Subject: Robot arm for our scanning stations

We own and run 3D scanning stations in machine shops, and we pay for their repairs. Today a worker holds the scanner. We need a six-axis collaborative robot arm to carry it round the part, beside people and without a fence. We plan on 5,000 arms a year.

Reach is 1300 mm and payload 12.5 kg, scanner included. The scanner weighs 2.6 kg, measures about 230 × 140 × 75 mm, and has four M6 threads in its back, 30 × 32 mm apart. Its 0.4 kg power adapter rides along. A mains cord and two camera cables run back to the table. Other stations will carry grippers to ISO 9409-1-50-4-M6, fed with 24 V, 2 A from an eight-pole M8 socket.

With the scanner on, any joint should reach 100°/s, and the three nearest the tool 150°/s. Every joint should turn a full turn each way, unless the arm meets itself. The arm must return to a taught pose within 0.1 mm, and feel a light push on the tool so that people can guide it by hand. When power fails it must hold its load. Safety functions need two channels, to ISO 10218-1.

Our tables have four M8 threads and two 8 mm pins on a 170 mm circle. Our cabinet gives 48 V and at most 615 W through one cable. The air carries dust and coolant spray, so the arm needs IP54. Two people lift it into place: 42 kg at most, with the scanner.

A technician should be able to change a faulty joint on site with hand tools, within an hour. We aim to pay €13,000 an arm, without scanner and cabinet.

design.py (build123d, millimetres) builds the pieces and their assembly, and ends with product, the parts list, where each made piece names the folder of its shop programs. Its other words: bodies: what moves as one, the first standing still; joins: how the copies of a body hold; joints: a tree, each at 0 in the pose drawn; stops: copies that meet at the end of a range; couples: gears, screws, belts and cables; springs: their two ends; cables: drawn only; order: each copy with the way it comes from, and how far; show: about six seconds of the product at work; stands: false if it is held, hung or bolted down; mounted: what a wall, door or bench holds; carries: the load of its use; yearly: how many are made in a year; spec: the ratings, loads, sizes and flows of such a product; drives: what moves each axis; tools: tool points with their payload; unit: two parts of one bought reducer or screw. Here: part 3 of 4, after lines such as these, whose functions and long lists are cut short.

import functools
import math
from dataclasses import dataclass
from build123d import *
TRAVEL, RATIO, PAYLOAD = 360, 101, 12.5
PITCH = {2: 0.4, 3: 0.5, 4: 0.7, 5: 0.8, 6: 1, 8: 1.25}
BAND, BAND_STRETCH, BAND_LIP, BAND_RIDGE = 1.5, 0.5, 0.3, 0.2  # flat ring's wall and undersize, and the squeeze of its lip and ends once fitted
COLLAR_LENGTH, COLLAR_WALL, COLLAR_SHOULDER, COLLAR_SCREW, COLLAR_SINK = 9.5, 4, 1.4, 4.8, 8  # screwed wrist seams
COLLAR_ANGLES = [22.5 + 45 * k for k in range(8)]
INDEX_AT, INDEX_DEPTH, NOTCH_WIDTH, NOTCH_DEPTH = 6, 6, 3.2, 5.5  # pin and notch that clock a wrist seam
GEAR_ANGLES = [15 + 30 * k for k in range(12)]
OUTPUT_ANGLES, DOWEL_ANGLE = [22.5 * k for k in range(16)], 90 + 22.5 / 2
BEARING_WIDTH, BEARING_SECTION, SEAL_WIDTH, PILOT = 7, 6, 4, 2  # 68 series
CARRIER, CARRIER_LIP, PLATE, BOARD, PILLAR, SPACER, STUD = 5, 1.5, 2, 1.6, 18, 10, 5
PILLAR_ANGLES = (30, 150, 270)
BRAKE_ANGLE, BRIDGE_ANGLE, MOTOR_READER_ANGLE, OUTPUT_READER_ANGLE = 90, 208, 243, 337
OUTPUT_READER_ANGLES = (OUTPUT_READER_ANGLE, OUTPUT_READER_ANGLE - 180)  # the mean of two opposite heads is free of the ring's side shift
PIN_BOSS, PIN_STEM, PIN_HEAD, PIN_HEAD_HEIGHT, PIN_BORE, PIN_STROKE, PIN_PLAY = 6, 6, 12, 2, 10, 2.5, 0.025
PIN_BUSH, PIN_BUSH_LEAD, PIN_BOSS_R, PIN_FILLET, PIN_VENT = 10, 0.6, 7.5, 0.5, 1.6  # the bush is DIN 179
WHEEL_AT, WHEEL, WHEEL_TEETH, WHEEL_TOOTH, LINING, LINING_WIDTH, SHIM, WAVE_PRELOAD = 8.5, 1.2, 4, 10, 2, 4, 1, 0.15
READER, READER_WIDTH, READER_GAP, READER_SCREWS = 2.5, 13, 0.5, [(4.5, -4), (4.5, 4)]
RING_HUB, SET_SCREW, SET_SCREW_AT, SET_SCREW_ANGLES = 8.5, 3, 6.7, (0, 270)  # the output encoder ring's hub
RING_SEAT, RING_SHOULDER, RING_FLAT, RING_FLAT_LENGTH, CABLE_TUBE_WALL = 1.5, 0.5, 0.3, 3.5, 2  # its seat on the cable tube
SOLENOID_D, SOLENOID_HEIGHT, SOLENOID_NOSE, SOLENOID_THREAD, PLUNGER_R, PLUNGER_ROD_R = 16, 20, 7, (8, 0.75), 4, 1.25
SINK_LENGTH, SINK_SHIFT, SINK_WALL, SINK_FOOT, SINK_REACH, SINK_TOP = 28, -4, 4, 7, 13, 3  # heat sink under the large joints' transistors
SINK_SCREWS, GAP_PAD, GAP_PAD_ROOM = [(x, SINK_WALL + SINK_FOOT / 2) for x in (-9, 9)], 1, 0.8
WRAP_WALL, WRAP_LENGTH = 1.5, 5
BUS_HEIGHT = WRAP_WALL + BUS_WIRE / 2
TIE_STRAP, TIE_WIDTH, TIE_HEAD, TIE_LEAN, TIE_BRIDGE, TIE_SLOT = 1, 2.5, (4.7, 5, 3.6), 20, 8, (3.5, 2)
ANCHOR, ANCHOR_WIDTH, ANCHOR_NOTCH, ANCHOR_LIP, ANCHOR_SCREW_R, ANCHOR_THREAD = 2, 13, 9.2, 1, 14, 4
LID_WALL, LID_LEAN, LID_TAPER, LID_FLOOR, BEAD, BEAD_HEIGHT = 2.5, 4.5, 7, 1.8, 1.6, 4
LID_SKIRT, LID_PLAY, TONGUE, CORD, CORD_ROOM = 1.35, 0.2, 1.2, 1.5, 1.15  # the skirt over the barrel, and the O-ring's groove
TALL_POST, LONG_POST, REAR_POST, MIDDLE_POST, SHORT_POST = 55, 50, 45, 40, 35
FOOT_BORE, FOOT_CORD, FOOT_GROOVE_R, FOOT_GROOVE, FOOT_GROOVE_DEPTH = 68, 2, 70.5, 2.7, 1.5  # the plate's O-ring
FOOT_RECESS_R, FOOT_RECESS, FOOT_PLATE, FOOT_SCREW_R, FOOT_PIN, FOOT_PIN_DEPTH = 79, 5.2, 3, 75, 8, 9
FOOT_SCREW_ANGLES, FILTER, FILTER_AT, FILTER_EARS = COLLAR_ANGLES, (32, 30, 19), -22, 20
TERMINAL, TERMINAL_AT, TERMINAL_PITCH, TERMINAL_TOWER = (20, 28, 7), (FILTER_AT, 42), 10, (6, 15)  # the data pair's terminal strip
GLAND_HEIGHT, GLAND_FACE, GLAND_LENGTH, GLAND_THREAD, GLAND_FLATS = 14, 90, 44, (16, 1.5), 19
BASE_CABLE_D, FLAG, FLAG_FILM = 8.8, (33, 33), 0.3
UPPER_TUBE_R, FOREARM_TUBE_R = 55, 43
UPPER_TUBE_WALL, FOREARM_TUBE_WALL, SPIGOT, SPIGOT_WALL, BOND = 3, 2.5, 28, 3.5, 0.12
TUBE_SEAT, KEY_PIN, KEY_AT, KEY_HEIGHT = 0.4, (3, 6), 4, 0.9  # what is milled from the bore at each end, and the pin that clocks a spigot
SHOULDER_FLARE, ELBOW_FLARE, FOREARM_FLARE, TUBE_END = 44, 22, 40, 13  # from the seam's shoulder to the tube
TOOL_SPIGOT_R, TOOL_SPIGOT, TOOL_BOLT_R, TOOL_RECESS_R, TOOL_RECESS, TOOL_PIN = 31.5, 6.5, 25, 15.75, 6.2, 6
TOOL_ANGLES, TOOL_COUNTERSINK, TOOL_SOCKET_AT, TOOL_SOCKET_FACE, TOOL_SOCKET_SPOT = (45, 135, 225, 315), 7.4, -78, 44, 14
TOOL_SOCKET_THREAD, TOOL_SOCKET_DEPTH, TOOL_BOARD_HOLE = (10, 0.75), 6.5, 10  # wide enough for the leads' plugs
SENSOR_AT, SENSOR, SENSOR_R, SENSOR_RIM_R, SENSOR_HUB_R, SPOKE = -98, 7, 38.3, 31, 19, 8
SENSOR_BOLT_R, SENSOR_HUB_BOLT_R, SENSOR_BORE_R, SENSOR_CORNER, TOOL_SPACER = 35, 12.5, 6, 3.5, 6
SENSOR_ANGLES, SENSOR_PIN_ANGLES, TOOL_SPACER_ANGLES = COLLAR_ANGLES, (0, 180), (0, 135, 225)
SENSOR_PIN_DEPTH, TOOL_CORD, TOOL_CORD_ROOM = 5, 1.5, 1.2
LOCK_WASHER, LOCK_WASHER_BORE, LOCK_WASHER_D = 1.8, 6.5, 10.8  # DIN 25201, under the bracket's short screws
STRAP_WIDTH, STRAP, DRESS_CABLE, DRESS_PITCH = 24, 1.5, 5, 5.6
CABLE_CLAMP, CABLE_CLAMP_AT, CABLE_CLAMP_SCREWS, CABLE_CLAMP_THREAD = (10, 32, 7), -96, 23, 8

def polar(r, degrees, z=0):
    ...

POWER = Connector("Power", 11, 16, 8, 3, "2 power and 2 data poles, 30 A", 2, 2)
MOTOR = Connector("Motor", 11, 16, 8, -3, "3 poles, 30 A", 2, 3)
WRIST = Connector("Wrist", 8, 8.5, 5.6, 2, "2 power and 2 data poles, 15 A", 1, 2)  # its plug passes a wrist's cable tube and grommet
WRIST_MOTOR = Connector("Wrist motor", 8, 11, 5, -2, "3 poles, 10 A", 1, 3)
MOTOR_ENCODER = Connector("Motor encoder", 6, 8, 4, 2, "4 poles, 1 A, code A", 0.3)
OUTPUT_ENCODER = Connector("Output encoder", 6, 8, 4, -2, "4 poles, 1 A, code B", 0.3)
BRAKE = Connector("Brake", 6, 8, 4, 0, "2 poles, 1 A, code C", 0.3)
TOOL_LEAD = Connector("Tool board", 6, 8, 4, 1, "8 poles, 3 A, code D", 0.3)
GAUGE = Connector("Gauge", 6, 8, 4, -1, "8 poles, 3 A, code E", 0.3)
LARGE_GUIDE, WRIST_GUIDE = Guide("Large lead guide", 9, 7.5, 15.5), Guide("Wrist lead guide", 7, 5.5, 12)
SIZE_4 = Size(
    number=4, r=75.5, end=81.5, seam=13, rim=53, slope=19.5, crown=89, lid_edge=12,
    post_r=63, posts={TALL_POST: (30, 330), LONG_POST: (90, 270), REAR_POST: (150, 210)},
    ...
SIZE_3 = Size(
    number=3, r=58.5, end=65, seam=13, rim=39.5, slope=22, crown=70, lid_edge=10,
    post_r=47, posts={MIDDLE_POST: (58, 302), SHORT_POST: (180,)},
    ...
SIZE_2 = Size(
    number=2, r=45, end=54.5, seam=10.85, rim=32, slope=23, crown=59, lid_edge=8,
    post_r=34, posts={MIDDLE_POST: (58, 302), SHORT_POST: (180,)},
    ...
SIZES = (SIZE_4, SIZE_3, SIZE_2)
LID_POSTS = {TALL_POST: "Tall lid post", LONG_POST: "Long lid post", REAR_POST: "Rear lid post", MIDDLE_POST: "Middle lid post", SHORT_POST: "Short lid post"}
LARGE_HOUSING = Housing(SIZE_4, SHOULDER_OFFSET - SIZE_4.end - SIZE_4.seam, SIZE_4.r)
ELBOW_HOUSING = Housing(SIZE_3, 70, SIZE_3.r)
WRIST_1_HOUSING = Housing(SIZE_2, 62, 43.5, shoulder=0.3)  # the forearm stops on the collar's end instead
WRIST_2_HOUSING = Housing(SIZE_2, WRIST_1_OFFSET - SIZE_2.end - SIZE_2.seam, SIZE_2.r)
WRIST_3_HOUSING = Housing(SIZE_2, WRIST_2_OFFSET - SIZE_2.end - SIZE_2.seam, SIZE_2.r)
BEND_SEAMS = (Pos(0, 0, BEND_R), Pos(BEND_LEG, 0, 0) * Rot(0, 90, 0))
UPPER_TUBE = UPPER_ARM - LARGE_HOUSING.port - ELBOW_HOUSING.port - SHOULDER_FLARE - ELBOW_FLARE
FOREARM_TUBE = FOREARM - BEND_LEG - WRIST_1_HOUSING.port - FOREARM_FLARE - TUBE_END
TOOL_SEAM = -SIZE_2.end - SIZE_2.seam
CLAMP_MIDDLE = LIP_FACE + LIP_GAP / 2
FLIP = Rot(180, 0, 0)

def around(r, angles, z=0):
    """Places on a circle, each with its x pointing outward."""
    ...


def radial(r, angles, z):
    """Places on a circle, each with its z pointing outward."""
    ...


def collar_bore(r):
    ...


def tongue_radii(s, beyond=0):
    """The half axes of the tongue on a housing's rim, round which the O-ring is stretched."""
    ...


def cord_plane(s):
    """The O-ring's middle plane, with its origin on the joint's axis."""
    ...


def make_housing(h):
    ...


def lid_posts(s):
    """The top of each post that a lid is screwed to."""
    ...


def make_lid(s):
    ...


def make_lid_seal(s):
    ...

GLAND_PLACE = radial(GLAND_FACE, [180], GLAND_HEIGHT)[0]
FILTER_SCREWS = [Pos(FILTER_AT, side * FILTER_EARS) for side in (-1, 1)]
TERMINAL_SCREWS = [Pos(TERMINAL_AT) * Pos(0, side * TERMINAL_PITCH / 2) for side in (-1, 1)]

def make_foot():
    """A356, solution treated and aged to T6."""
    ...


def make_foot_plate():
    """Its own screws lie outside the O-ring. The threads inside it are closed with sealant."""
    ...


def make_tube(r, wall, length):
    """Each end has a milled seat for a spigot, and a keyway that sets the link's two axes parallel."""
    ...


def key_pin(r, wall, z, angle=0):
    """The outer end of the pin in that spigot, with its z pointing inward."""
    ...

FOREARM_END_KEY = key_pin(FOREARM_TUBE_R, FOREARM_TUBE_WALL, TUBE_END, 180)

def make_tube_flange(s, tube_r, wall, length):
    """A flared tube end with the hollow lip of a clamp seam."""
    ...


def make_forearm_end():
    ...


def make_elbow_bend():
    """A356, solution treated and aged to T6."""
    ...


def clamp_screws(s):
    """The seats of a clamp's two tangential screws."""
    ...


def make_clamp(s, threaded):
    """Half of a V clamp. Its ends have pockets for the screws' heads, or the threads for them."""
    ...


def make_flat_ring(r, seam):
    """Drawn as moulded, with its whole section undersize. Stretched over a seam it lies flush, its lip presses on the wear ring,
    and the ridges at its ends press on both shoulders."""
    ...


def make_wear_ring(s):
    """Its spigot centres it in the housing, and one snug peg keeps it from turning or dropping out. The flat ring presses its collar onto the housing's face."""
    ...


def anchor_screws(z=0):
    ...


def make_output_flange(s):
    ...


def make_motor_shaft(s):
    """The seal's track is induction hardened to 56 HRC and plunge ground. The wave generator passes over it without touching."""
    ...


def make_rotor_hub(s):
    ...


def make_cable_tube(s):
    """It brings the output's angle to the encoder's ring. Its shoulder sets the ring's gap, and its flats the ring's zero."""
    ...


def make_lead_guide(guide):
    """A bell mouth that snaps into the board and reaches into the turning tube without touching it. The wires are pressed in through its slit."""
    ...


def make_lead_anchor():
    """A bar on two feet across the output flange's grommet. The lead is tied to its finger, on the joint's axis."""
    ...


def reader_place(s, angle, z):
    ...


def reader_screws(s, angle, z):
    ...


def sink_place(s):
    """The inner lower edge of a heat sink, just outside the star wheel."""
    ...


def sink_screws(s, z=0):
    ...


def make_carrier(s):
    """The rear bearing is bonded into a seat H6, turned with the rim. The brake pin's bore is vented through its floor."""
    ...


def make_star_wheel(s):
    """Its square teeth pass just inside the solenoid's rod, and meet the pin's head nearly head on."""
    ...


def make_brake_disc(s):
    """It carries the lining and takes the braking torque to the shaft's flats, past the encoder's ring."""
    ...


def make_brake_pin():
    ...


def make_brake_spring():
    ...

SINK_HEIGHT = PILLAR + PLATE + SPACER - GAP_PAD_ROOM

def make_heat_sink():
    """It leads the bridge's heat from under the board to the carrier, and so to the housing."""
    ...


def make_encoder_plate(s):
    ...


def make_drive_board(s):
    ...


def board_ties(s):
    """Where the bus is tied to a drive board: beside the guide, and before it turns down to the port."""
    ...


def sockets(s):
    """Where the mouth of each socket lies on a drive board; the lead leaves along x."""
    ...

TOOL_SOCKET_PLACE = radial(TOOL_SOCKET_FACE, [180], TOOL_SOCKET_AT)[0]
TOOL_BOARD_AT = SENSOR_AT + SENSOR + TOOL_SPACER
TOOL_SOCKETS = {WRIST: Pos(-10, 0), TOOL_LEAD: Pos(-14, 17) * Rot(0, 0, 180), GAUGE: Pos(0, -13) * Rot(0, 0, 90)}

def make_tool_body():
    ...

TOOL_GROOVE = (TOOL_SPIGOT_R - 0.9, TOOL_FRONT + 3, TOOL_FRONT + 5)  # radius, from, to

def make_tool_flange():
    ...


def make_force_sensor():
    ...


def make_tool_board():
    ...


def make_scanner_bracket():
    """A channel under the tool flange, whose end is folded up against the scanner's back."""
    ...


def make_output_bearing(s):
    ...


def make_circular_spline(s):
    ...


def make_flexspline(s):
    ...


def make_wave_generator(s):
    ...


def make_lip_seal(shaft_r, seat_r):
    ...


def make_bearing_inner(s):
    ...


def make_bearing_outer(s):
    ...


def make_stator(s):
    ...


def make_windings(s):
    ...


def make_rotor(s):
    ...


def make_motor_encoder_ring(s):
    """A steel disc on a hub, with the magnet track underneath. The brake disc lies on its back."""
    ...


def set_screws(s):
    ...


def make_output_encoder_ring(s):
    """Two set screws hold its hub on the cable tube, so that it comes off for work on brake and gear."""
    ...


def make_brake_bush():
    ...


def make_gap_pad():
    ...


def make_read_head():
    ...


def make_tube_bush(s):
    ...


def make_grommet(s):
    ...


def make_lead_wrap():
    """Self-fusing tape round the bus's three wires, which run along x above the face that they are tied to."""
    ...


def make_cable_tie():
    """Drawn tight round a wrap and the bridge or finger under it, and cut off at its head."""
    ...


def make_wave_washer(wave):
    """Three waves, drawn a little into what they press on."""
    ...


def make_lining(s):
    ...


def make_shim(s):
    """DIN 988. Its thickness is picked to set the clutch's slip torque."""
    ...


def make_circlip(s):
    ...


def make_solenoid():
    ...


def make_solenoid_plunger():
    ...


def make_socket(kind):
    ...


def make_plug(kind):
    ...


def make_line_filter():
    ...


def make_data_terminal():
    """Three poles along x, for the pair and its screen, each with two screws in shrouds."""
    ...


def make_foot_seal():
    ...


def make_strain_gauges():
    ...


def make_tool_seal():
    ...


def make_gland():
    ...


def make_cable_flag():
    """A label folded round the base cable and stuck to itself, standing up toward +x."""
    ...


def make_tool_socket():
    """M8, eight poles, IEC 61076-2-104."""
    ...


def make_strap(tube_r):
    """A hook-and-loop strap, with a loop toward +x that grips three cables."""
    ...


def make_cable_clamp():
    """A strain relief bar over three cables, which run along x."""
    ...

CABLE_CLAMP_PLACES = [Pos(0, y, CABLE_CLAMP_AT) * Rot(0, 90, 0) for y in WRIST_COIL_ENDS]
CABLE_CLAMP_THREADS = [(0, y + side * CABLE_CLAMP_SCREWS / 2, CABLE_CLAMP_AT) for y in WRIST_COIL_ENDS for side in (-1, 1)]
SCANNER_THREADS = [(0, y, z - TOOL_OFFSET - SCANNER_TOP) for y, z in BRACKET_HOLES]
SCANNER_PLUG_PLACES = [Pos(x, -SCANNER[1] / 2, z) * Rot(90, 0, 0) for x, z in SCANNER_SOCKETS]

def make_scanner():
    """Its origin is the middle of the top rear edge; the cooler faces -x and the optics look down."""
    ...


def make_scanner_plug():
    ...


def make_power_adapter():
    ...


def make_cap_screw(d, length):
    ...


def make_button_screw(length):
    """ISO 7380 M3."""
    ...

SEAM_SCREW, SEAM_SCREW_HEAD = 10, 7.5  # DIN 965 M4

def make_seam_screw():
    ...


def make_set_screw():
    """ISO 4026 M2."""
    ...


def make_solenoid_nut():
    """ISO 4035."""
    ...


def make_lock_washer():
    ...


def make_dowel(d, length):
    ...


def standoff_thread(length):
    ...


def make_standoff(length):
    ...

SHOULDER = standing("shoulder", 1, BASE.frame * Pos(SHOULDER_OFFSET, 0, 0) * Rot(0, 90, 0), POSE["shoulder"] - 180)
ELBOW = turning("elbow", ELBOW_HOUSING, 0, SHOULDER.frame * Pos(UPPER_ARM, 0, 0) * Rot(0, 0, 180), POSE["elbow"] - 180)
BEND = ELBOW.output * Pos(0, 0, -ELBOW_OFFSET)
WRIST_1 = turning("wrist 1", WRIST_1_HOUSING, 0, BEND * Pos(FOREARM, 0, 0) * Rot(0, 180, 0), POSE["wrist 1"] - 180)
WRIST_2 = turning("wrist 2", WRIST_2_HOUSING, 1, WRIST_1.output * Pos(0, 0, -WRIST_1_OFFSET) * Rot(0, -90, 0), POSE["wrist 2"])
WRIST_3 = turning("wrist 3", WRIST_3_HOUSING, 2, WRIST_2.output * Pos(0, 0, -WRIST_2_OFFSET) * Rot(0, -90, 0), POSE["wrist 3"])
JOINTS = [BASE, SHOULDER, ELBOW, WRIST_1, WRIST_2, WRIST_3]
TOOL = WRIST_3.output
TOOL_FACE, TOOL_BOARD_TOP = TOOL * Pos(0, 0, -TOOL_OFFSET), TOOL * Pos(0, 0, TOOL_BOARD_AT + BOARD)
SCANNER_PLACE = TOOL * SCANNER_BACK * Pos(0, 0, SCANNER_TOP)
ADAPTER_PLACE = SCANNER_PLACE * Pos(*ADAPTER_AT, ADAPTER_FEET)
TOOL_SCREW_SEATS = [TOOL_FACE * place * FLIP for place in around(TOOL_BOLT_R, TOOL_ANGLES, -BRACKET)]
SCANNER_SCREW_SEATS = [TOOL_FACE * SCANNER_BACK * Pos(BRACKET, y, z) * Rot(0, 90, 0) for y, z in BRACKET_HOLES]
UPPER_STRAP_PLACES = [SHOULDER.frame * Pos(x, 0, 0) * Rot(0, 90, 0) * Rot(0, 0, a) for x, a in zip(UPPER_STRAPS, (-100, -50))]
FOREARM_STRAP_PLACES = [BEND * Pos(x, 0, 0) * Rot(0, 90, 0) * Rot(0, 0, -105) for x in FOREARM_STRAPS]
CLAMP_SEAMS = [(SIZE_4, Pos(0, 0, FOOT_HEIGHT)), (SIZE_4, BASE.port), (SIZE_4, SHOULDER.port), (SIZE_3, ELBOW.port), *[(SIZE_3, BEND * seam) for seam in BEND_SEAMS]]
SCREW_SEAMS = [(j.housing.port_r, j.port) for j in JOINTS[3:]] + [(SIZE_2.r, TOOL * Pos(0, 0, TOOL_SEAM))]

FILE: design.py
TUBE_KEYS = {
    "Shoulder flange-1": SHOULDER.port * key_pin(UPPER_TUBE_R, UPPER_TUBE_WALL, SHOULDER_FLARE),
    "Elbow flange-1": ELBOW.port * key_pin(UPPER_TUBE_R, UPPER_TUBE_WALL, ELBOW_FLARE),
    "Forearm flange-1": BEND * BEND_SEAMS[1] * key_pin(FOREARM_TUBE_R, FOREARM_TUBE_WALL, FOREARM_FLARE),
    "Forearm end-1": WRIST_1.port * FOREARM_END_KEY,
}


def gear_screws(s):
    return [place * FLIP for place in around(s.bolt_r, GEAR_ANGLES, s.z_race)]


def output_screws(s):
    return [place * FLIP for place in around(s.output_r, OUTPUT_ANGLES, s.z_under)]


def clutch_washers(s):
    return [Pos(0, 0, s.z_wheel + WHEEL + k * s.clutch.strip) for k in range(s.clutch.count)]


def readers(s):
    return [(MOTOR_READER_ANGLE, s.z_deck), *[(angle, s.z_plate) for angle in OUTPUT_READER_ANGLES]]


def anchor_place(j):
    return j.output * Pos(0, 0, j.size.z_anchor) * FLIP


def board_top(j):
    return j.frame * Pos(0, 0, j.size.z_board + BOARD)


def bus_ties(j):
    """A joint's three ties: at both ends of the length that twists, and behind the port's plug."""
    return [anchor_place(j) * Pos(BUS_HEIGHT, 0, ANCHOR + WRAP_LENGTH / 2) * Rot(0, -90, 0), *[board_top(j) * place for place in board_ties(j.size)]]


def housed(s, piece, *places):
    return [j.frame * place * piece for j in JOINTS if j.size is s for place in places or [Pos()]]


def on_output(s, piece, *places):
    return [j.output * place * piece for j in JOINTS if j.size is s for place in places or [Pos()]]


def in_every_joint(piece, places):
    return [j.frame * place * piece for j in JOINTS for place in places(j.size)]


def placed_posts(length):
    return in_every_joint(make_standoff(length), lambda s: around(s.post_r, s.posts.get(length, ()), s.z_deck))


def on_boards(make, kind):
    """A connector's sockets or plugs, on the drive boards and then on the tool board."""
    piece = make(kind)
    placed = in_every_joint(piece, lambda s: [Pos(0, 0, s.z_board + BOARD) * place for name, place in sockets(s).items() if s.connectors[name] is kind])
    return placed + [TOOL_BOARD_TOP * place * piece for other, place in TOOL_SOCKETS.items() if other is kind]


def at_clamps(s, piece, place=Pos()):
    return [seam * Pos(0, 0, CLAMP_MIDDLE) * place * piece for size, seam in CLAMP_SEAMS if size is s]


if __name__ == "__main__":
    button_screw, seam_screw, small_dowel = make_button_screw(6), make_seam_screw(), make_dowel(3, 8)
    clamp_screw, bracket_screw, anchor_screw, set_screw = make_cap_screw(5, 20), make_cap_screw(6, 12), make_cap_screw(2, 6), make_set_screw()
    lead_anchor, lead_wrap, cable_tie = make_lead_anchor(), make_lead_wrap(), make_cable_tie()
    assembly = Compound(children=[
        Pos() * make_foot(),  # Foot-1
        Pos(0, 0, FOOT_RECESS - FOOT_PLATE) * make_foot_plate(),  # Foot plate-1
        *[place * FLIP * make_button_screw(8) for place in around(FOOT_SCREW_R, FOOT_SCREW_ANGLES, FOOT_RECESS - FOOT_PLATE)],  # Foot plate screw
        Pos(FILTER_AT, 0, FOOT_RECESS) * make_line_filter(),  # Line filter-1
        *[place * Pos(0, 0, FOOT_RECESS + 3) * button_screw for place in FILTER_SCREWS],  # Filter screw
        Pos(*TERMINAL_AT, FOOT_RECESS) * make_data_terminal(),  # Data terminal-1
        *[place * Pos(0, 0, FOOT_RECESS + TERMINAL[2]) * make_button_screw(10) for place in TERMINAL_SCREWS],  # Terminal strip screw
        Pos(0, 0, FOOT_RECESS + FOOT_GROOVE_DEPTH / 2) * make_foot_seal(),  # Foot O-ring-1
        GLAND_PLACE * make_gland(),  # Cable gland-1
        GLAND_PLACE * Pos(0, 0, GLAND_LENGTH + 1) * Rot(0, 0, 180) * make_cable_flag(),  # Cable tag-1
        *housed(SIZE_4, make_housing(LARGE_HOUSING)),  # Size 4 housing
        ELBOW.frame * make_housing(ELBOW_HOUSING),  # Elbow housing-1
        WRIST_1.frame * make_housing(WRIST_1_HOUSING),  # Wrist 1 housing-1
        WRIST_2.frame * make_housing(WRIST_2_HOUSING),  # Wrist 2 housing-1
        WRIST_3.frame * make_housing(WRIST_3_HOUSING),  # Wrist 3 housing-1
        SHOULDER.port * make_tube_flange(SIZE_4, UPPER_TUBE_R, UPPER_TUBE_WALL, SHOULDER_FLARE),  # Shoulder flange-1
        SHOULDER.port * Pos(0, 0, SHOULDER_FLARE) * make_tube(UPPER_TUBE_R, UPPER_TUBE_WALL, UPPER_TUBE),  # Upper tube-1
        ELBOW.port * make_tube_flange(SIZE_3, UPPER_TUBE_R, UPPER_TUBE_WALL, ELBOW_FLARE),  # Elbow flange-1
        BEND * make_elbow_bend(),  # Elbow bend-1
        BEND * BEND_SEAMS[1] * make_tube_flange(SIZE_3, FOREARM_TUBE_R, FOREARM_TUBE_WALL, FOREARM_FLARE),  # Forearm flange-1
        BEND * BEND_SEAMS[1] * Pos(0, 0, FOREARM_FLARE) * make_tube(FOREARM_TUBE_R, FOREARM_TUBE_WALL, FOREARM_TUBE),  # Forearm tube-1
        WRIST_1.port * make_forearm_end(),  # Forearm end-1
        *[place * make_dowel(*KEY_PIN) for place in TUBE_KEYS.values()],  # Tube key pin
        *at_clamps(SIZE_4, make_clamp(SIZE_4, threaded=False)),  # Size 4 clamp cap
        *at_clamps(SIZE_3, make_clamp(SIZE_3, threaded=False)),  # Size 3 clamp cap
        *at_clamps(SIZE_4, make_clamp(SIZE_4, threaded=True), Rot(0, 0, 180)),  # Size 4 clamp yoke
        *at_clamps(SIZE_3, make_clamp(SIZE_3, threaded=True), Rot(0, 0, 180)),  # Size 3 clamp yoke
        *[seam * Pos(0, 0, CLAMP_MIDDLE) * seat * clamp_screw for s, seam in CLAMP_SEAMS for seat in clamp_screws(s)],  # Clamp screw
        *at_clamps(SIZE_4, make_flat_ring(SIZE_4.r, SIZE_4.seam), Pos(0, 0, -CLAMP_MIDDLE)),  # Size 4 flat ring
        *at_clamps(SIZE_3, make_flat_ring(SIZE_3.r, SIZE_3.seam), Pos(0, 0, -CLAMP_MIDDLE)),  # Size 3 flat ring
        WRIST_1.port * make_flat_ring(WRIST_1_HOUSING.port_r, SIZE_2.seam),  # Forearm flat ring-1
        *on_output(SIZE_2, make_flat_ring(SIZE_2.r, SIZE_2.seam), Pos(0, 0, TOOL_SEAM)),  # Size 2 flat ring
        *[seam * place * seam_screw for r, seam in SCREW_SEAMS for place in radial(r - BAND - (COLLAR_SINK - SEAM_SCREW_HEAD) / 2, COLLAR_ANGLES, COLLAR_SCREW)],  # Seam screw
        *[seam * radial(collar_bore(r) - INDEX_DEPTH, [0], INDEX_AT)[0] * small_dowel for r, seam in SCREW_SEAMS],  # Index pin
        *housed(SIZE_4, make_wear_ring(SIZE_4), Pos(0, 0, -SIZE_4.end)),  # Size 4 wear ring
        *housed(SIZE_3, make_wear_ring(SIZE_3), Pos(0, 0, -SIZE_3.end)),  # Size 3 wear ring
        *housed(SIZE_2, make_wear_ring(SIZE_2), Pos(0, 0, -SIZE_2.end)),  # Size 2 wear ring
        *on_output(SIZE_4, make_output_flange(SIZE_4)),  # Size 4 output flange
        *on_output(SIZE_3, make_output_flange(SIZE_3)),  # Size 3 output flange
        *on_output(SIZE_2, make_output_flange(SIZE_2)),  # Size 2 output flange
        *on_output(SIZE_4, make_cap_screw(SIZE_4.screw, SIZE_4.output_screw), *output_screws(SIZE_4)),  # Size 4 output screw
        *on_output(SIZE_3, make_cap_screw(SIZE_3.screw, SIZE_3.output_screw), *output_screws(SIZE_3)),  # Size 3 output screw
        *on_output(SIZE_2, make_cap_screw(SIZE_2.screw, SIZE_2.output_screw), *output_screws(SIZE_2)),  # Size 2 output screw
        *[j.output * Pos(polar(j.size.output_r, DOWEL_ANGLE, j.size.z_output - 4)) * small_dowel for j in JOINTS],  # Output dowel
        *on_output(SIZE_4, make_cable_tube(SIZE_4)),  # Size 4 cable tube
        *on_output(SIZE_3, make_cable_tube(SIZE_3)),  # Size 3 cable tube
        *on_output(SIZE_2, make_cable_tube(SIZE_2)),  # Size 2 cable tube
        *on_output(SIZE_4, make_grommet(SIZE_4)),  # Size 4 grommet
        *on_output(SIZE_3, make_grommet(SIZE_3)),  # Size 3 grommet
        *on_output(SIZE_2, make_grommet(SIZE_2)),  # Size 2 grommet
        *[anchor_place(j) * lead_anchor for j in JOINTS],  # Lead anchor
        *[j.output * place * anchor_screw for j in JOINTS for place in anchor_screws(j.size.z_anchor - ANCHOR)],  # Anchor screw
        *[board_top(j) * make_lead_guide(LARGE_GUIDE) for j in JOINTS[:3]],  # Large lead guide
        *[board_top(j) * make_lead_guide(WRIST_GUIDE) for j in JOINTS[3:]],  # Wrist lead guide
        *[place * lead_wrap for j in JOINTS for place in bus_ties(j)],  # Lead wrap
        *[place * cable_tie for j in JOINTS for place in bus_ties(j)],  # Cable tie
        *on_output(SIZE_4, make_circular_spline(SIZE_4)),  # Size 4 circular spline
        *on_output(SIZE_3, make_circular_spline(SIZE_3)),  # Size 3 circular spline
        *on_output(SIZE_2, make_circular_spline(SIZE_2)),  # Size 2 circular spline
        *housed(SIZE_4, make_output_bearing(SIZE_4)),  # Size 4 output bearing
        *housed(SIZE_3, make_output_bearing(SIZE_3)),  # Size 3 output bearing
        *housed(SIZE_2, make_output_bearing(SIZE_2)),  # Size 2 output bearing
        *housed(SIZE_4, make_flexspline(SIZE_4)),  # Size 4 flexspline
        *housed(SIZE_3, make_flexspline(SIZE_3)),  # Size 3 flexspline
        *housed(SIZE_2, make_flexspline(SIZE_2)),  # Size 2 flexspline
        *housed(SIZE_4, make_wave_generator(SIZE_4)),  # Size 4 wave generator
        *housed(SIZE_3, make_wave_generator(SIZE_3)),  # Size 3 wave generator
        *housed(SIZE_2, make_wave_generator(SIZE_2)),  # Size 2 wave generator
        *housed(SIZE_4, make_cap_screw(SIZE_4.screw, SIZE_4.gear_screw), *gear_screws(SIZE_4)),  # Size 4 gear screw
        *housed(SIZE_3, make_cap_screw(SIZE_3.screw, SIZE_3.gear_screw), *gear_screws(SIZE_3)),  # Size 3 gear screw
        *housed(SIZE_2, make_cap_screw(SIZE_2.screw, SIZE_2.gear_screw), *gear_screws(SIZE_2)),  # Size 2 gear screw
        *housed(SIZE_4, make_lip_seal(SIZE_4.spline_r, SIZE_4.spline_r + 3), Pos(0, 0, SIZE_4.z_race + SEAL_WIDTH) * FLIP),  # Size 4 output seal
        *housed(SIZE_3, make_lip_seal(SIZE_3.spline_r, SIZE_3.spline_r + 3), Pos(0, 0, SIZE_3.z_race + SEAL_WIDTH) * FLIP),  # Size 3 output seal
        *housed(SIZE_2, make_lip_seal(SIZE_2.spline_r, SIZE_2.spline_r + 3), Pos(0, 0, SIZE_2.z_race + SEAL_WIDTH) * FLIP),  # Size 2 output seal
        *housed(SIZE_4, make_lip_seal(SIZE_4.track_r, SIZE_4.bearing_r), Pos(0, 0, SIZE_4.z_gear)),  # Size 4 shaft seal
        *housed(SIZE_3, make_lip_seal(SIZE_3.track_r, SIZE_3.bearing_r), Pos(0, 0, SIZE_3.z_gear)),  # Size 3 shaft seal
        *housed(SIZE_2, make_lip_seal(SIZE_2.track_r, SIZE_2.bearing_r), Pos(0, 0, SIZE_2.z_gear)),  # Size 2 shaft seal
        *housed(SIZE_4, make_motor_shaft(SIZE_4)),  # Size 4 motor shaft
        *housed(SIZE_3, make_motor_shaft(SIZE_3)),  # Size 3 motor shaft
        *housed(SIZE_2, make_motor_shaft(SIZE_2)),  # Size 2 motor shaft
        *housed(SIZE_4, make_bearing_inner(SIZE_4), Pos(0, 0, SIZE_4.z_front), Pos(0, 0, SIZE_4.z_rear)),  # Size 4 bearing inner ring
        *housed(SIZE_3, make_bearing_inner(SIZE_3), Pos(0, 0, SIZE_3.z_front), Pos(0, 0, SIZE_3.z_rear)),  # Size 3 bearing inner ring
        *housed(SIZE_2, make_bearing_inner(SIZE_2), Pos(0, 0, SIZE_2.z_front), Pos(0, 0, SIZE_2.z_rear)),  # Size 2 bearing inner ring
        *housed(SIZE_4, make_bearing_outer(SIZE_4), Pos(0, 0, SIZE_4.z_front), Pos(0, 0, SIZE_4.z_rear)),  # Size 4 bearing outer ring
        *housed(SIZE_3, make_bearing_outer(SIZE_3), Pos(0, 0, SIZE_3.z_front), Pos(0, 0, SIZE_3.z_rear)),  # Size 3 bearing outer ring
        *housed(SIZE_2, make_bearing_outer(SIZE_2), Pos(0, 0, SIZE_2.z_front), Pos(0, 0, SIZE_2.z_rear)),  # Size 2 bearing outer ring
        *housed(SIZE_4, make_stator(SIZE_4), Pos(0, 0, SIZE_4.z_stack)),  # Size 4 stator
        *housed(SIZE_3, make_stator(SIZE_3), Pos(0, 0, SIZE_3.z_stack)),  # Size 3 stator
        *housed(SIZE_2, make_stator(SIZE_2), Pos(0, 0, SIZE_2.z_stack)),  # Size 2 stator
        *housed(SIZE_4, make_windings(SIZE_4), Pos(0, 0, SIZE_4.z_stack)),  # Size 4 windings
        *housed(SIZE_3, make_windings(SIZE_3), Pos(0, 0, SIZE_3.z_stack)),  # Size 3 windings
        *housed(SIZE_2, make_windings(SIZE_2), Pos(0, 0, SIZE_2.z_stack)),  # Size 2 windings
        *housed(SIZE_4, make_rotor(SIZE_4), Pos(0, 0, SIZE_4.z_stack)),  # Size 4 rotor
        *housed(SIZE_3, make_rotor(SIZE_3), Pos(0, 0, SIZE_3.z_stack)),  # Size 3 rotor
        *housed(SIZE_2, make_rotor(SIZE_2), Pos(0, 0, SIZE_2.z_stack)),  # Size 2 rotor
        *housed(SIZE_4, make_rotor_hub(SIZE_4)),  # Size 4 rotor hub
        *housed(SIZE_3, make_rotor_hub(SIZE_3)),  # Size 3 rotor hub
        *housed(SIZE_2, make_rotor_hub(SIZE_2)),  # Size 2 rotor hub
        *housed(SIZE_4, make_carrier(SIZE_4)),  # Size 4 bearing carrier
        *housed(SIZE_3, make_carrier(SIZE_3)),  # Size 3 bearing carrier
        *housed(SIZE_2, make_carrier(SIZE_2)),  # Size 2 bearing carrier
        *in_every_joint(make_cap_screw(3, 12), lambda s: around(s.bolt_r, s.carrier_angles, s.z_deck)),  # Carrier screw
        *housed(SIZE_4, make_star_wheel(SIZE_4), Pos(0, 0, SIZE_4.z_wheel)),  # Size 4 star wheel
        *housed(SIZE_3, make_star_wheel(SIZE_3), Pos(0, 0, SIZE_3.z_wheel)),  # Size 3 star wheel
        *housed(SIZE_2, make_star_wheel(SIZE_2), Pos(0, 0, SIZE_2.z_wheel)),  # Size 2 star wheel
        *on_output(SIZE_4, make_wave_washer(SIZE_4.preload), Pos(0, 0, SIZE_4.z_pilot)),  # Size 4 preload washer
        *on_output(SIZE_3, make_wave_washer(SIZE_3.preload), Pos(0, 0, SIZE_3.z_pilot)),  # Size 3 preload washer
        *on_output(SIZE_2, make_wave_washer(SIZE_2.preload), Pos(0, 0, SIZE_2.z_pilot)),  # Size 2 preload washer
        *housed(SIZE_4, make_brake_disc(SIZE_4), Pos(0, 0, SIZE_4.z_disc)),  # Size 4 brake disc
        *housed(SIZE_3, make_brake_disc(SIZE_3), Pos(0, 0, SIZE_3.z_disc)),  # Size 3 brake disc
        *housed(SIZE_2, make_brake_disc(SIZE_2), Pos(0, 0, SIZE_2.z_disc)),  # Size 2 brake disc
        *housed(SIZE_4, make_lining(SIZE_4), Pos(0, 0, SIZE_4.z_wheel - LINING)),  # Size 4 lining
        *housed(SIZE_3, make_lining(SIZE_3), Pos(0, 0, SIZE_3.z_wheel - LINING)),  # Size 3 lining
        *housed(SIZE_2, make_lining(SIZE_2), Pos(0, 0, SIZE_2.z_wheel - LINING)),  # Size 2 lining
        *housed(SIZE_4, make_wave_washer(SIZE_4.clutch), *clutch_washers(SIZE_4)),  # Size 4 clutch washer
        *housed(SIZE_3, make_wave_washer(SIZE_3.clutch), *clutch_washers(SIZE_3)),  # Size 3 clutch washer
        *housed(SIZE_2, make_wave_washer(SIZE_2.clutch), *clutch_washers(SIZE_2)),  # Size 2 clutch washer
        *housed(SIZE_4, make_shim(SIZE_4), Pos(0, 0, SIZE_4.z_clip - SHIM)),  # Size 4 shim
        *housed(SIZE_3, make_shim(SIZE_3), Pos(0, 0, SIZE_3.z_clip - SHIM)),  # Size 3 shim
        *housed(SIZE_2, make_shim(SIZE_2), Pos(0, 0, SIZE_2.z_clip - SHIM)),  # Size 2 shim
        *housed(SIZE_4, make_circlip(SIZE_4), Pos(0, 0, SIZE_4.z_clip)),  # Size 4 circlip
        *housed(SIZE_3, make_circlip(SIZE_3), Pos(0, 0, SIZE_3.z_clip)),  # Size 3 circlip
        *housed(SIZE_2, make_circlip(SIZE_2), Pos(0, 0, SIZE_2.z_clip)),  # Size 2 circlip
        *in_every_joint(make_brake_bush(), lambda s: around(s.pin_r, [BRAKE_ANGLE], s.z_pin - PIN_BORE)),  # Brake bush
        *in_every_joint(make_brake_pin(), lambda s: around(s.pin_r, [BRAKE_ANGLE], s.z_pin)),  # Brake pin
        *in_every_joint(make_brake_spring(), lambda s: around(s.pin_r, [BRAKE_ANGLE], s.z_pin - PIN_BORE)),  # Brake spring
        *in_every_joint(make_solenoid(), lambda s: around(s.pin_r, [BRAKE_ANGLE], s.z_plate)),  # Solenoid
        *in_every_joint(make_solenoid_plunger(), lambda s: around(s.pin_r, [BRAKE_ANGLE], s.z_plate)),  # Solenoid plunger
        *in_every_joint(FLIP * make_solenoid_nut(), lambda s: around(s.pin_r, [BRAKE_ANGLE], s.z_plate - PLATE)),  # Solenoid nut
        *housed(SIZE_4, make_motor_encoder_ring(SIZE_4), Pos(0, 0, SIZE_4.z_deck)),  # Size 4 motor encoder ring
        *housed(SIZE_3, make_motor_encoder_ring(SIZE_3), Pos(0, 0, SIZE_3.z_deck)),  # Size 3 motor encoder ring
        *housed(SIZE_2, make_motor_encoder_ring(SIZE_2), Pos(0, 0, SIZE_2.z_deck)),  # Size 2 motor encoder ring
        *on_output(SIZE_4, make_output_encoder_ring(SIZE_4), Pos(0, 0, SIZE_4.z_plate)),  # Size 4 output encoder ring
        *on_output(SIZE_3, make_output_encoder_ring(SIZE_3), Pos(0, 0, SIZE_3.z_plate)),  # Size 3 output encoder ring
        *on_output(SIZE_2, make_output_encoder_ring(SIZE_2), Pos(0, 0, SIZE_2.z_plate)),  # Size 2 output encoder ring
        *[j.output * Pos(0, 0, j.size.z_plate) * place * Pos(0, 0, -RING_FLAT) * set_screw for j in JOINTS for place in set_screws(j.size)],  # Encoder set screw
        *in_every_joint(make_read_head(), lambda s: [reader_place(s, *reader) for reader in readers(s)]),  # Read head
        *in_every_joint(make_cap_screw(2, 5), lambda s: [p for angle, z in readers(s) for p in reader_screws(s, angle, z + READER)]),  # Read head screw
        *in_every_joint(make_standoff(PILLAR), lambda s: around(s.pillar_r, PILLAR_ANGLES, s.z_deck)),  # Pillar
        *housed(SIZE_4, make_encoder_plate(SIZE_4), Pos(0, 0, SIZE_4.z_plate - PLATE)),  # Size 4 encoder plate
        *housed(SIZE_3, make_encoder_plate(SIZE_3), Pos(0, 0, SIZE_3.z_plate - PLATE)),  # Size 3 encoder plate
        *housed(SIZE_2, make_encoder_plate(SIZE_2), Pos(0, 0, SIZE_2.z_plate - PLATE)),  # Size 2 encoder plate
        *housed(SIZE_4, make_tube_bush(SIZE_4), Pos(0, 0, SIZE_4.z_plate)),  # Size 4 tube bush
        *housed(SIZE_3, make_tube_bush(SIZE_3), Pos(0, 0, SIZE_3.z_plate)),  # Size 3 tube bush
        *housed(SIZE_2, make_tube_bush(SIZE_2), Pos(0, 0, SIZE_2.z_plate)),  # Size 2 tube bush
        *in_every_joint(make_standoff(SPACER), lambda s: around(s.pillar_r, PILLAR_ANGLES, s.z_plate)),  # Board standoff
        *[j.frame * sink_place(j.size) * make_heat_sink() for j in JOINTS[:3]],  # Heat sink
        *[j.frame * sink_place(j.size) * Pos(0, 0, SINK_HEIGHT + GAP_PAD_ROOM) * make_gap_pad() for j in JOINTS[:3]],  # Gap pad
        *in_every_joint(make_cap_screw(3, 8), lambda s: sink_screws(s, SINK_WALL)),  # Heat sink screw
        *housed(SIZE_4, make_drive_board(SIZE_4), Pos(0, 0, SIZE_4.z_board)),  # Size 4 drive board
        *housed(SIZE_3, make_drive_board(SIZE_3), Pos(0, 0, SIZE_3.z_board)),  # Size 3 drive board
        *housed(SIZE_2, make_drive_board(SIZE_2), Pos(0, 0, SIZE_2.z_board)),  # Size 2 drive board
        *in_every_joint(button_screw, lambda s: around(s.pillar_r, PILLAR_ANGLES, s.z_board + BOARD)),  # Board screw
        *on_boards(make_socket, POWER),  # Power socket
        *on_boards(make_plug, POWER),  # Power plug
        *on_boards(make_socket, MOTOR),  # Motor socket
        *on_boards(make_plug, MOTOR),  # Motor plug
        *on_boards(make_socket, WRIST),  # Wrist socket
        *on_boards(make_plug, WRIST),  # Wrist plug
        *on_boards(make_socket, WRIST_MOTOR),  # Wrist motor socket
        *on_boards(make_plug, WRIST_MOTOR),  # Wrist motor plug
        *on_boards(make_socket, MOTOR_ENCODER),  # Motor encoder socket
        *on_boards(make_plug, MOTOR_ENCODER),  # Motor encoder plug
        *on_boards(make_socket, OUTPUT_ENCODER),  # Output encoder socket

        *on_boards(make_plug, OUTPUT_ENCODER),  # Output encoder plug
        *on_boards(make_socket, BRAKE),  # Brake socket
        *on_boards(make_plug, BRAKE),  # Brake plug
        *placed_posts(TALL_POST),  # Tall lid post
        *placed_posts(LONG_POST),  # Long lid post
        *placed_posts(REAR_POST),  # Rear lid post
        *placed_posts(MIDDLE_POST),  # Middle lid post
        *placed_posts(SHORT_POST),  # Short lid post
        *housed(SIZE_4, make_lid_seal(SIZE_4), cord_plane(SIZE_4).location),  # Size 4 lid O-ring
        *housed(SIZE_3, make_lid_seal(SIZE_3), cord_plane(SIZE_3).location),  # Size 3 lid O-ring
        *housed(SIZE_2, make_lid_seal(SIZE_2), cord_plane(SIZE_2).location),  # Size 2 lid O-ring
        *housed(SIZE_4, make_lid(SIZE_4)),  # Size 4 lid
        *housed(SIZE_3, make_lid(SIZE_3)),  # Size 3 lid
        *housed(SIZE_2, make_lid(SIZE_2)),  # Size 2 lid
        *in_every_joint(Pos(0, 0, LID_FLOOR) * button_screw, lid_posts),  # Lid screw
        TOOL * make_tool_body(),  # Tool body-1
        TOOL * make_tool_flange(),  # Tool flange-1
        TOOL * Pos(0, 0, sum(TOOL_GROOVE[1:]) / 2) * make_tool_seal(),  # Tool O-ring-1
        TOOL * Pos(0, 0, SENSOR_AT) * make_force_sensor(),  # Force sensor-1
        TOOL * Pos(0, 0, SENSOR_AT + SENSOR) * make_strain_gauges(),  # Strain gauges-1
        *[TOOL * place * make_cap_screw(3, 12) for place in around(SENSOR_BOLT_R, SENSOR_ANGLES, SENSOR_AT + SENSOR)],  # Sensor rim screw
        *[TOOL * place * make_cap_screw(5, 14) for place in around(SENSOR_HUB_BOLT_R, TOOL_ANGLES, SENSOR_AT + SENSOR)],  # Sensor hub screw
        *[TOOL * place * make_dowel(TOOL_PIN, 10) for place in around(SENSOR_HUB_BOLT_R, SENSOR_PIN_ANGLES, SENSOR_AT - SENSOR_PIN_DEPTH)],  # Sensor dowel
        *[TOOL * place * make_standoff(TOOL_SPACER) for place in around(SENSOR_BOLT_R - 1, TOOL_SPACER_ANGLES, SENSOR_AT + SENSOR)],  # Tool board standoff
        TOOL * Pos(0, 0, TOOL_BOARD_AT) * make_tool_board(),  # Tool board-1
        *[TOOL * place * button_screw for place in around(SENSOR_BOLT_R - 1, TOOL_SPACER_ANGLES, TOOL_BOARD_AT + BOARD)],  # Tool board screw
        *on_boards(make_socket, TOOL_LEAD),  # Tool board socket
        *on_boards(make_plug, TOOL_LEAD),  # Tool board plug
        *on_boards(make_socket, GAUGE),  # Gauge socket
        *on_boards(make_plug, GAUGE),  # Gauge plug
        TOOL * TOOL_SOCKET_PLACE * make_tool_socket(),  # Tool connector-1
        TOOL_FACE * make_scanner_bracket(),  # Scanner bracket-1
        TOOL_FACE * Pos(-TOOL_BOLT_R, 0, -SENSOR_PIN_DEPTH) * make_dowel(TOOL_PIN, 10),  # Tool dowel-1
        *[seat * make_lock_washer() for seat in TOOL_SCREW_SEATS + SCANNER_SCREW_SEATS],  # Lock washer
        *[seat * Pos(0, 0, LOCK_WASHER) * bracket_screw for seat in TOOL_SCREW_SEATS],  # Tool screw
        *[seat * Pos(0, 0, LOCK_WASHER) * bracket_screw for seat in SCANNER_SCREW_SEATS],  # Scanner screw
        SCANNER_PLACE * make_scanner(),  # Scanner-1
        *[SCANNER_PLACE * place * make_scanner_plug() for place in SCANNER_PLUG_PLACES],  # Scanner plug
        ADAPTER_PLACE * make_power_adapter(),  # Power adapter-1
        *[SCANNER_PLACE * place * make_cable_clamp() for place in CABLE_CLAMP_PLACES],  # Cable clamp
        *[SCANNER_PLACE * Pos(CABLE_CLAMP[2], y, z) * Rot(0, 90, 0) * make_cap_screw(3, 12) for _, y, z in CABLE_CLAMP_THREADS],  # Cable clamp screw
        *[place * make_strap(UPPER_TUBE_R) for place in UPPER_STRAP_PLACES],  # Upper arm strap
        *[place * make_strap(FOREARM_TUBE_R) for place in FOREARM_STRAP_PLACES],  # Forearm strap
    ])


# What each piece is


def made(name, material, finish, **more):
    return {name: {"folder": name.lower().replace(" ", "_"), "material": material, "finish": finish, **more}}


def bought(name, sold_as, material=None, finish=None, grams=None, **more):
    return {name: {"bought": sold_as, **({"material": material, "finish": finish, "grams": grams} if material else {}), **more}}


def thread(male, d, start, end, pitch=None):
    return {"male": male, "d": d, "pitch": pitch or PITCH[d], "from": list(start), "to": list(end)}


def standoff(name, length):
    threads = [thread(True, 3, (0, 0, 0), (0, 0, -STUD)), thread(False, 3, (0, 0, length), (0, 0, length - standoff_thread(length)))]
    return bought(name, f"male-female hexagon standoff M3 x {length} + {STUD}, 5 across flats", "brass", "nickel", round(0.17 * length, 1), threads=threads)


GREY, BLUE, BRIGHT = "#77797c paint", "#a9cdee plastic", "aluminium"
SOLENOID = f"tubular push solenoid {SOLENOID_D} x {SOLENOID_HEIGHT}, vented, 12 V 3 W, for pulses of 48 V"


def wave_washer(name, wave):
    grams = round(math.pi / 4 * (wave.outer**2 - wave.inner**2) * wave.strip * 7.85e-3, 1)
    return bought(name, f"wave spring washer {wave.inner} x {wave.outer} x {wave.strip}, {wave.newtons} N", "spring steel", "blackened steel", grams, flexible=True)


def joint_pieces(s):
    n, grams, d = f"Size {s.number} ", s.grams, 2 * s.shaft_r
    gear = f"strain wave reducer, hat type {s.gear}, {RATIO} to 1, with crossed roller bearing"
    motor = f"frameless torque motor {2 * s.stator_r:g} x {s.stack}, bore {2 * s.rotor_r:g}, {s.motor[0]} N m, 48 V, wound for {s.motor[1]} rpm"
    bearing = f"thin section bearing {d:g} x {2 * s.bearing_r:g} x {BEARING_WIDTH}, radial, sealed"
    threads = [thread(False, s.screw, polar(s.output_r, a, s.z_output), polar(s.output_r, a, s.z_output + s.output_screw - s.flange + 2)) for a in OUTPUT_ANGLES]
    hub = [thread(False, 2, polar(s.tube_r + SET_SCREW, a, SET_SCREW_AT), polar(s.tube_r, a, SET_SCREW_AT)) for a in SET_SCREW_ANGLES]
    return {
        **made(n + "lid", "PC-ABS", BLUE),
        **made(n + "flat ring", "rubber NBR", "black rubber"),
        **made(n + "wear ring", "acetal (POM)", "white plastic"),
        **made(n + "output flange", "aluminium 7075-T6", BRIGHT),
        **made(n + "cable tube", "aluminium 6061-T6", BRIGHT),
        **made(n + "motor shaft", "alloy steel 42CrMo4", "bright steel"),
        **made(n + "rotor hub", "aluminium 7075-T6", BRIGHT),
        **made(n + "bearing carrier", "aluminium A380", BRIGHT),
        **made(n + "star wheel", "steel C45", "blackened steel"),
        **made(n + "brake disc", "galvanised steel DX51D", "zinc steel"),
        **made(n + "encoder plate", "galvanised steel DX51D", "zinc steel"),
        **made(n + "drive board", "FR4", "green"),
        **bought(n + "output bearing", gear, "bearing steel", "grey steel", grams["race"]),
        **bought(n + "circular spline", gear, "bearing steel", "bright steel", grams["spline"], threads=threads),
        **bought(n + "flexspline", gear, "alloy steel", "blackened steel", grams["flexspline"]),
        **bought(n + "wave generator", gear, "alloy steel", "bright steel", grams["cam"]),
        **bought(n + "stator", motor, "laminated silicon steel", "steel", grams["stator"]),
        **bought(n + "windings", motor, "copper, potted", "copper", grams["coils"]),
        **bought(n + "rotor", motor, "steel ring with neodymium magnets", "nickel", grams["rotor"]),
        **bought(n + "bearing inner ring", bearing, "bearing steel", "bright steel", round(0.35 * grams["bearing"])),
        **bought(n + "bearing outer ring", bearing, "bearing steel", "bright steel", round(0.65 * grams["bearing"])),
        **bought(n + "output seal", f"shaft seal {2 * s.spline_r} x {2 * s.spline_r + 6} x {SEAL_WIDTH}, NBR", "rubber NBR", "black rubber", round(s.spline_r / 9)),
        **bought(n + "shaft seal", f"shaft seal {2 * s.track_r:g} x {2 * s.bearing_r:g} x {SEAL_WIDTH}, NBR", "rubber NBR", "black rubber", 2),
        **bought(n + "motor encoder ring", f"magnetic encoder ring {2 * s.ring_r}, bore {d:g}, 17 bit", "stainless steel", "grey steel", grams["ring"]),
        **bought(n + "output encoder ring", f"magnetic encoder ring {2 * s.ring_r}, bore {2 * s.tube_r}, absolute 20 bit", "stainless steel", "grey steel", grams["ring"] - 3, threads=hub),
        **bought(n + "tube bush", f"flanged polymer bush {2 * s.tube_body_r:g} x {2 * s.tube_body_r + 2:g} x 3", "acetal (POM)", "dark grey plastic", 1),
        **bought(n + "grommet", f"cable sleeve grommet for a {2 * s.tube_bore_r:g} mm hole", "rubber NBR", "black rubber", 1),
        **wave_washer(n + "preload washer", s.preload),
        **wave_washer(n + "clutch washer", s.clutch),
        **bought(n + "lining", f"friction washer {2 * (s.ring_r - LINING_WIDTH)} x {2 * s.ring_r} x {LINING}", "phenolic friction lining", "brown plastic", round(s.ring_r * LINING / 24, 1)),
        **bought(n + "shim", f"shim ring DIN 988 {d:g} x {s.clutch.outer} x {SHIM}", "spring steel", "bright steel", round(d * d / 170, 1)),
        **bought(n + "circlip", f"external circlip DIN 471 {d:g} x {s.circlip[0]}", "spring steel", "blackened steel", 2, flexible=True),
        **bought(n + "lid O-ring", f"ORING {round(0.98 * sum(tongue_radii(s)))}x{CORD}", "rubber NBR, 50 Shore A", "black rubber", 1),
        **bought(n + "gear screw", f"ISO4762 M{s.screw}x{s.gear_screw}"),
        **bought(n + "output screw", f"ISO4762 M{s.screw}x{s.output_screw}"),
    }


def connector(kind):
    sold_as = f"keyed connector, {kind.poles}"
    return {**bought(f"{kind.name} socket", sold_as, "PA6", "white plastic", kind.grams), **bought(f"{kind.name} plug", sold_as + ", plug", "PA6", "black plastic", kind.grams)}


def merged(entries):
    return {name: entry for some in entries for name, entry in some.items()}


PIECES = merged([
    made("Foot", "aluminium A356", BRIGHT),
    made("Foot plate", "galvanised steel DX51D", "zinc steel"),
    *[made(f"{name} housing", "aluminium A380", GREY) for name in ("Size 4", "Elbow", "Wrist 1", "Wrist 2", "Wrist 3")],
    made("Elbow bend", "aluminium A356", GREY),
    *[made(name, "aluminium 6063-T6", BRIGHT) for name in ("Upper tube", "Forearm tube")],
    *[made(name, "aluminium 6061-T6", BRIGHT) for name in ("Shoulder flange", "Elbow flange", "Forearm flange", "Forearm end", "Tool body", "Tool flange")],
    *[made(f"Size {n} clamp {half}", "aluminium 7075-T6", BRIGHT) for n in (4, 3) for half in ("cap", "yoke")],
    made("Forearm flat ring", "rubber NBR", "black rubber"),
    made("Brake pin", "alloy steel 42CrMo4", "bright steel"),
    made("Brake spring", "spring steel", "bright steel"),
    *[made(name, "PA6", "black plastic") for name in (LARGE_GUIDE.name, WRIST_GUIDE.name, "Lead anchor")],
    made("Heat sink", "aluminium 6063-T6", BRIGHT),
    made("Force sensor", "aluminium 7075-T6", BRIGHT),
    made("Tool board", "FR4", "green"),
    made("Scanner bracket", "aluminium 5052-H32", "black paint"),
    *map(joint_pieces, SIZES),
    bought("Solenoid", SOLENOID, "steel and copper", "zinc steel", 21, threads=[thread(True, SOLENOID_THREAD[0], (0, 0, 0), (0, 0, -SOLENOID_NOSE), SOLENOID_THREAD[1])]),
    bought("Solenoid plunger", SOLENOID, "steel", "bright steel", 5.5),
    bought("Brake bush", f"hardened guide bush DIN 179 {PIN_STEM} x {PIN_BUSH} x {PIN_BORE}", "hardened steel", "bright steel", 4),
    bought("Gap pad", f"thermal gap pad {SINK_LENGTH} x {SINK_WALL + SINK_REACH} x {GAP_PAD}, 3 W/mK, adhesive on one side", "silicone", "grey rubber", 1.4),
    bought("Solenoid nut", "ISO4035 M8x0.75"),
    bought("Read head", "magnetic encoder read head, 5 V supply, BiSS at 3.3 V levels, chainable", "FR4", "black plastic", 2),
    *map(connector, (POWER, MOTOR, WRIST, WRIST_MOTOR, MOTOR_ENCODER, OUTPUT_ENCODER, BRAKE, TOOL_LEAD, GAUGE)),
    bought("Line filter", "DC line filter 48 V 16 A with input and output terminals", "steel, potted", "nickel", 45),
    bought("Data terminal", f"screw terminal strip with wire guards, 3 poles, pitch {TERMINAL_PITCH}", "PA6", "white plastic", 9),
    bought("Foot O-ring", f"ORING 138x{FOOT_CORD}", "rubber NBR", "black rubber", 1.7),
    bought("Lead wrap", f"self-fusing silicone tape, {WRAP_LENGTH} wide", "silicone", "black rubber", 0.2),
    bought("Cable tie", f"cable tie {TIE_WIDTH} x 100, nylon, 80 N", "pa66", "white plastic", 0.3, flexible=True),
    bought("Cable tag", f"self-adhesive flag label, {FLAG[0]} wide", "PVC", "white plastic", 1),
    bought("Cable gland", "cable gland M16 with sealing ring and bend relief", "PA6", "black plastic", 10, threads=[thread(True, GLAND_THREAD[0], (0, 0, 0), (0, 0, -8), GLAND_THREAD[1])]),
    bought("Tool connector", "circular connector M8, 8 poles, 30 V, with lead", "brass", "nickel", 7, threads=[thread(True, TOOL_SOCKET_THREAD[0], (0, 0, 0), (0, 0, -TOOL_SOCKET_DEPTH), TOOL_SOCKET_THREAD[1])]),
    bought("Strain gauges", "silicon strain gauges on a foil, six half bridges of 1 kohm", "polyimide", "copper", 0.3),
    bought("Tool O-ring", f"ORING 61x{TOOL_CORD}", "rubber NBR", "black rubber", 0.5),
    bought("Scanner", "structured light 3D scanner, 24 V 60 W", "aluminium", "#202024 paint", 2600, threads=[
        *[thread(False, 6, at, (-10, *at[1:])) for at in SCANNER_THREADS],
        *[thread(False, 3, at, (-CABLE_CLAMP_THREAD, *at[1:])) for at in CABLE_CLAMP_THREADS],
    ]),
    bought("Cable clamp", f"strain relief bar for three {DRESS_CABLE} mm cables", "PA6", "black plastic", 1.5),
    bought("Scanner plug", "moulded cable plug", "PVC", "white plastic", 5),
    bought("Power adapter", "desktop power adapter 24 V 90 W", "PC", "black plastic", 380),
    bought("Upper arm strap", "hook-and-loop cable strap 24 x 400", "fabric", "black fabric", 9),
    bought("Forearm strap", "hook-and-loop cable strap 24 x 320", "fabric", "black fabric", 7),
    bought("Seam screw", "countersunk screw DIN 965 M4x10, T20", "steel", "zinc steel", 1.1, threads=[thread(True, 4, (0, 0, -2), (0, 0, -SEAM_SCREW))]),
    bought("Lid screw", "self-sealing button head screw M3x6", "stainless steel", "bright steel", 0.5, threads=[thread(True, 3, (0, 0, 0), (0, 0, -6))]),
    *[standoff(name, length) for length, name in LID_POSTS.items()],
    standoff("Pillar", PILLAR),
    standoff("Board standoff", SPACER),
    standoff("Tool board standoff", TOOL_SPACER),
    *[bought(name, "ISO7380 M3x6") for name in ("Filter screw", "Board screw", "Tool board screw")],
    *[bought(name, "ISO4762 M3x12") for name in ("Carrier screw", "Sensor rim screw", "Cable clamp screw")],
    *[bought(name, "ISO4762 M6x12") for name in ("Tool screw", "Scanner screw")],
    bought("Lock washer", "wedge-locking washer DIN 25201 M6", "hardened steel", "zinc steel", 0.7),
    *[bought(name, "ISO2338 3x8") for name in ("Index pin", "Output dowel")],
    *[bought(name, "ISO2338 6x10") for name in ("Tool dowel", "Sensor dowel")],
    bought("Tube key pin", "ISO2338 3x6"),
    bought("Encoder set screw", "ISO4026 M2x3"),
    bought("Heat sink screw", "ISO4762 M3x8"),
    bought("Foot plate screw", "ISO7380 M3x8"),
    bought("Terminal strip screw", "ISO7380 M3x10"),
    bought("Read head screw", "ISO4762 M2x5"),
    bought("Anchor screw", "ISO4762 M2x6"),
    bought("Sensor hub screw", "ISO4762 M5x14"),
    bought("Clamp screw", "ISO4762 M5x20"),
])


# Order of assembly. Each joint is built and tested as a module, then the arm is built from the foot up.
# Screws, nuts and standoffs go in with thread locker. Those of gear, output and clamps are of class 12.9.
# Only the lid screws go in dry, after the locker on their posts has cured: wet locker cracks PC-ABS.
# Clamp screws are tightened in turn to 5 N m (5 kN, half of what the cap bears beside its pockets), seam screws to 3 N m, lid screws to 0.4 N m.
# A module's bus lead is threaded down its cable tube and tied at both ends, with the joint in the middle of its range and 3 mm of slack.
# The lead's free end is threaded on as two links meet, and is plugged in and tied under the next lid when the arm stands.

UP, DOWN = (0, 0, 1), (0, 0, -1)


def point(frame, at=(0, 0, 0)):
    return [round(c, 4) for c in (frame * Pos(at)).position]


def way(frame, along=UP):
    return [round(c, 7) for c in ((frame * Pos(along)).position - frame.position).normalized()]


def put(names, frame=None, along=UP, travel=60):
    return {"put": names, "from": way(frame, along), "travel": travel} if frame else {"put": names}


def group(name, steps, *arrival):
    """What is built aside, and the step that puts it in."""
    return [{"group": name, "steps": steps}, put([f"@{name}"], *arrival)]


def lid_post_copies(j):
    return [name for length, piece in LID_POSTS.items() for name in j.counted(piece, lambda s: len(s.posts.get(length, ())))]


def plug_step(plug, kind, socket):
    """A lead's plug comes down in front of its socket, and is pushed in."""
    moves = [Vector(way(socket, (1, 0, 0))) * (0.6 * kind.length + 0.5), Vector(way(socket)) * 80]
    return {"put": [plug], "path": [list(move) for move in moves]}


def plug_in(j, socket):
    plugs = dict(zip(j.size.connectors, j.connectors("plug")))
    return plug_step(plugs[socket], j.size.connectors[socket], j.frame * sockets(j.size)[socket])


def tie_copies(j):
    """Wrap and tie at the anchor, the middle socket and the port's socket."""
    return list(zip(j.common("Lead wrap", 3), j.common("Cable tie", 3)))


def wound_on(*names):
    return [{"put": [name], "in_place": "wound"} for name in names]


def guide_copy(j):
    return j.counted(j.size.guide.name, lambda s: int(s.guide is j.size.guide))
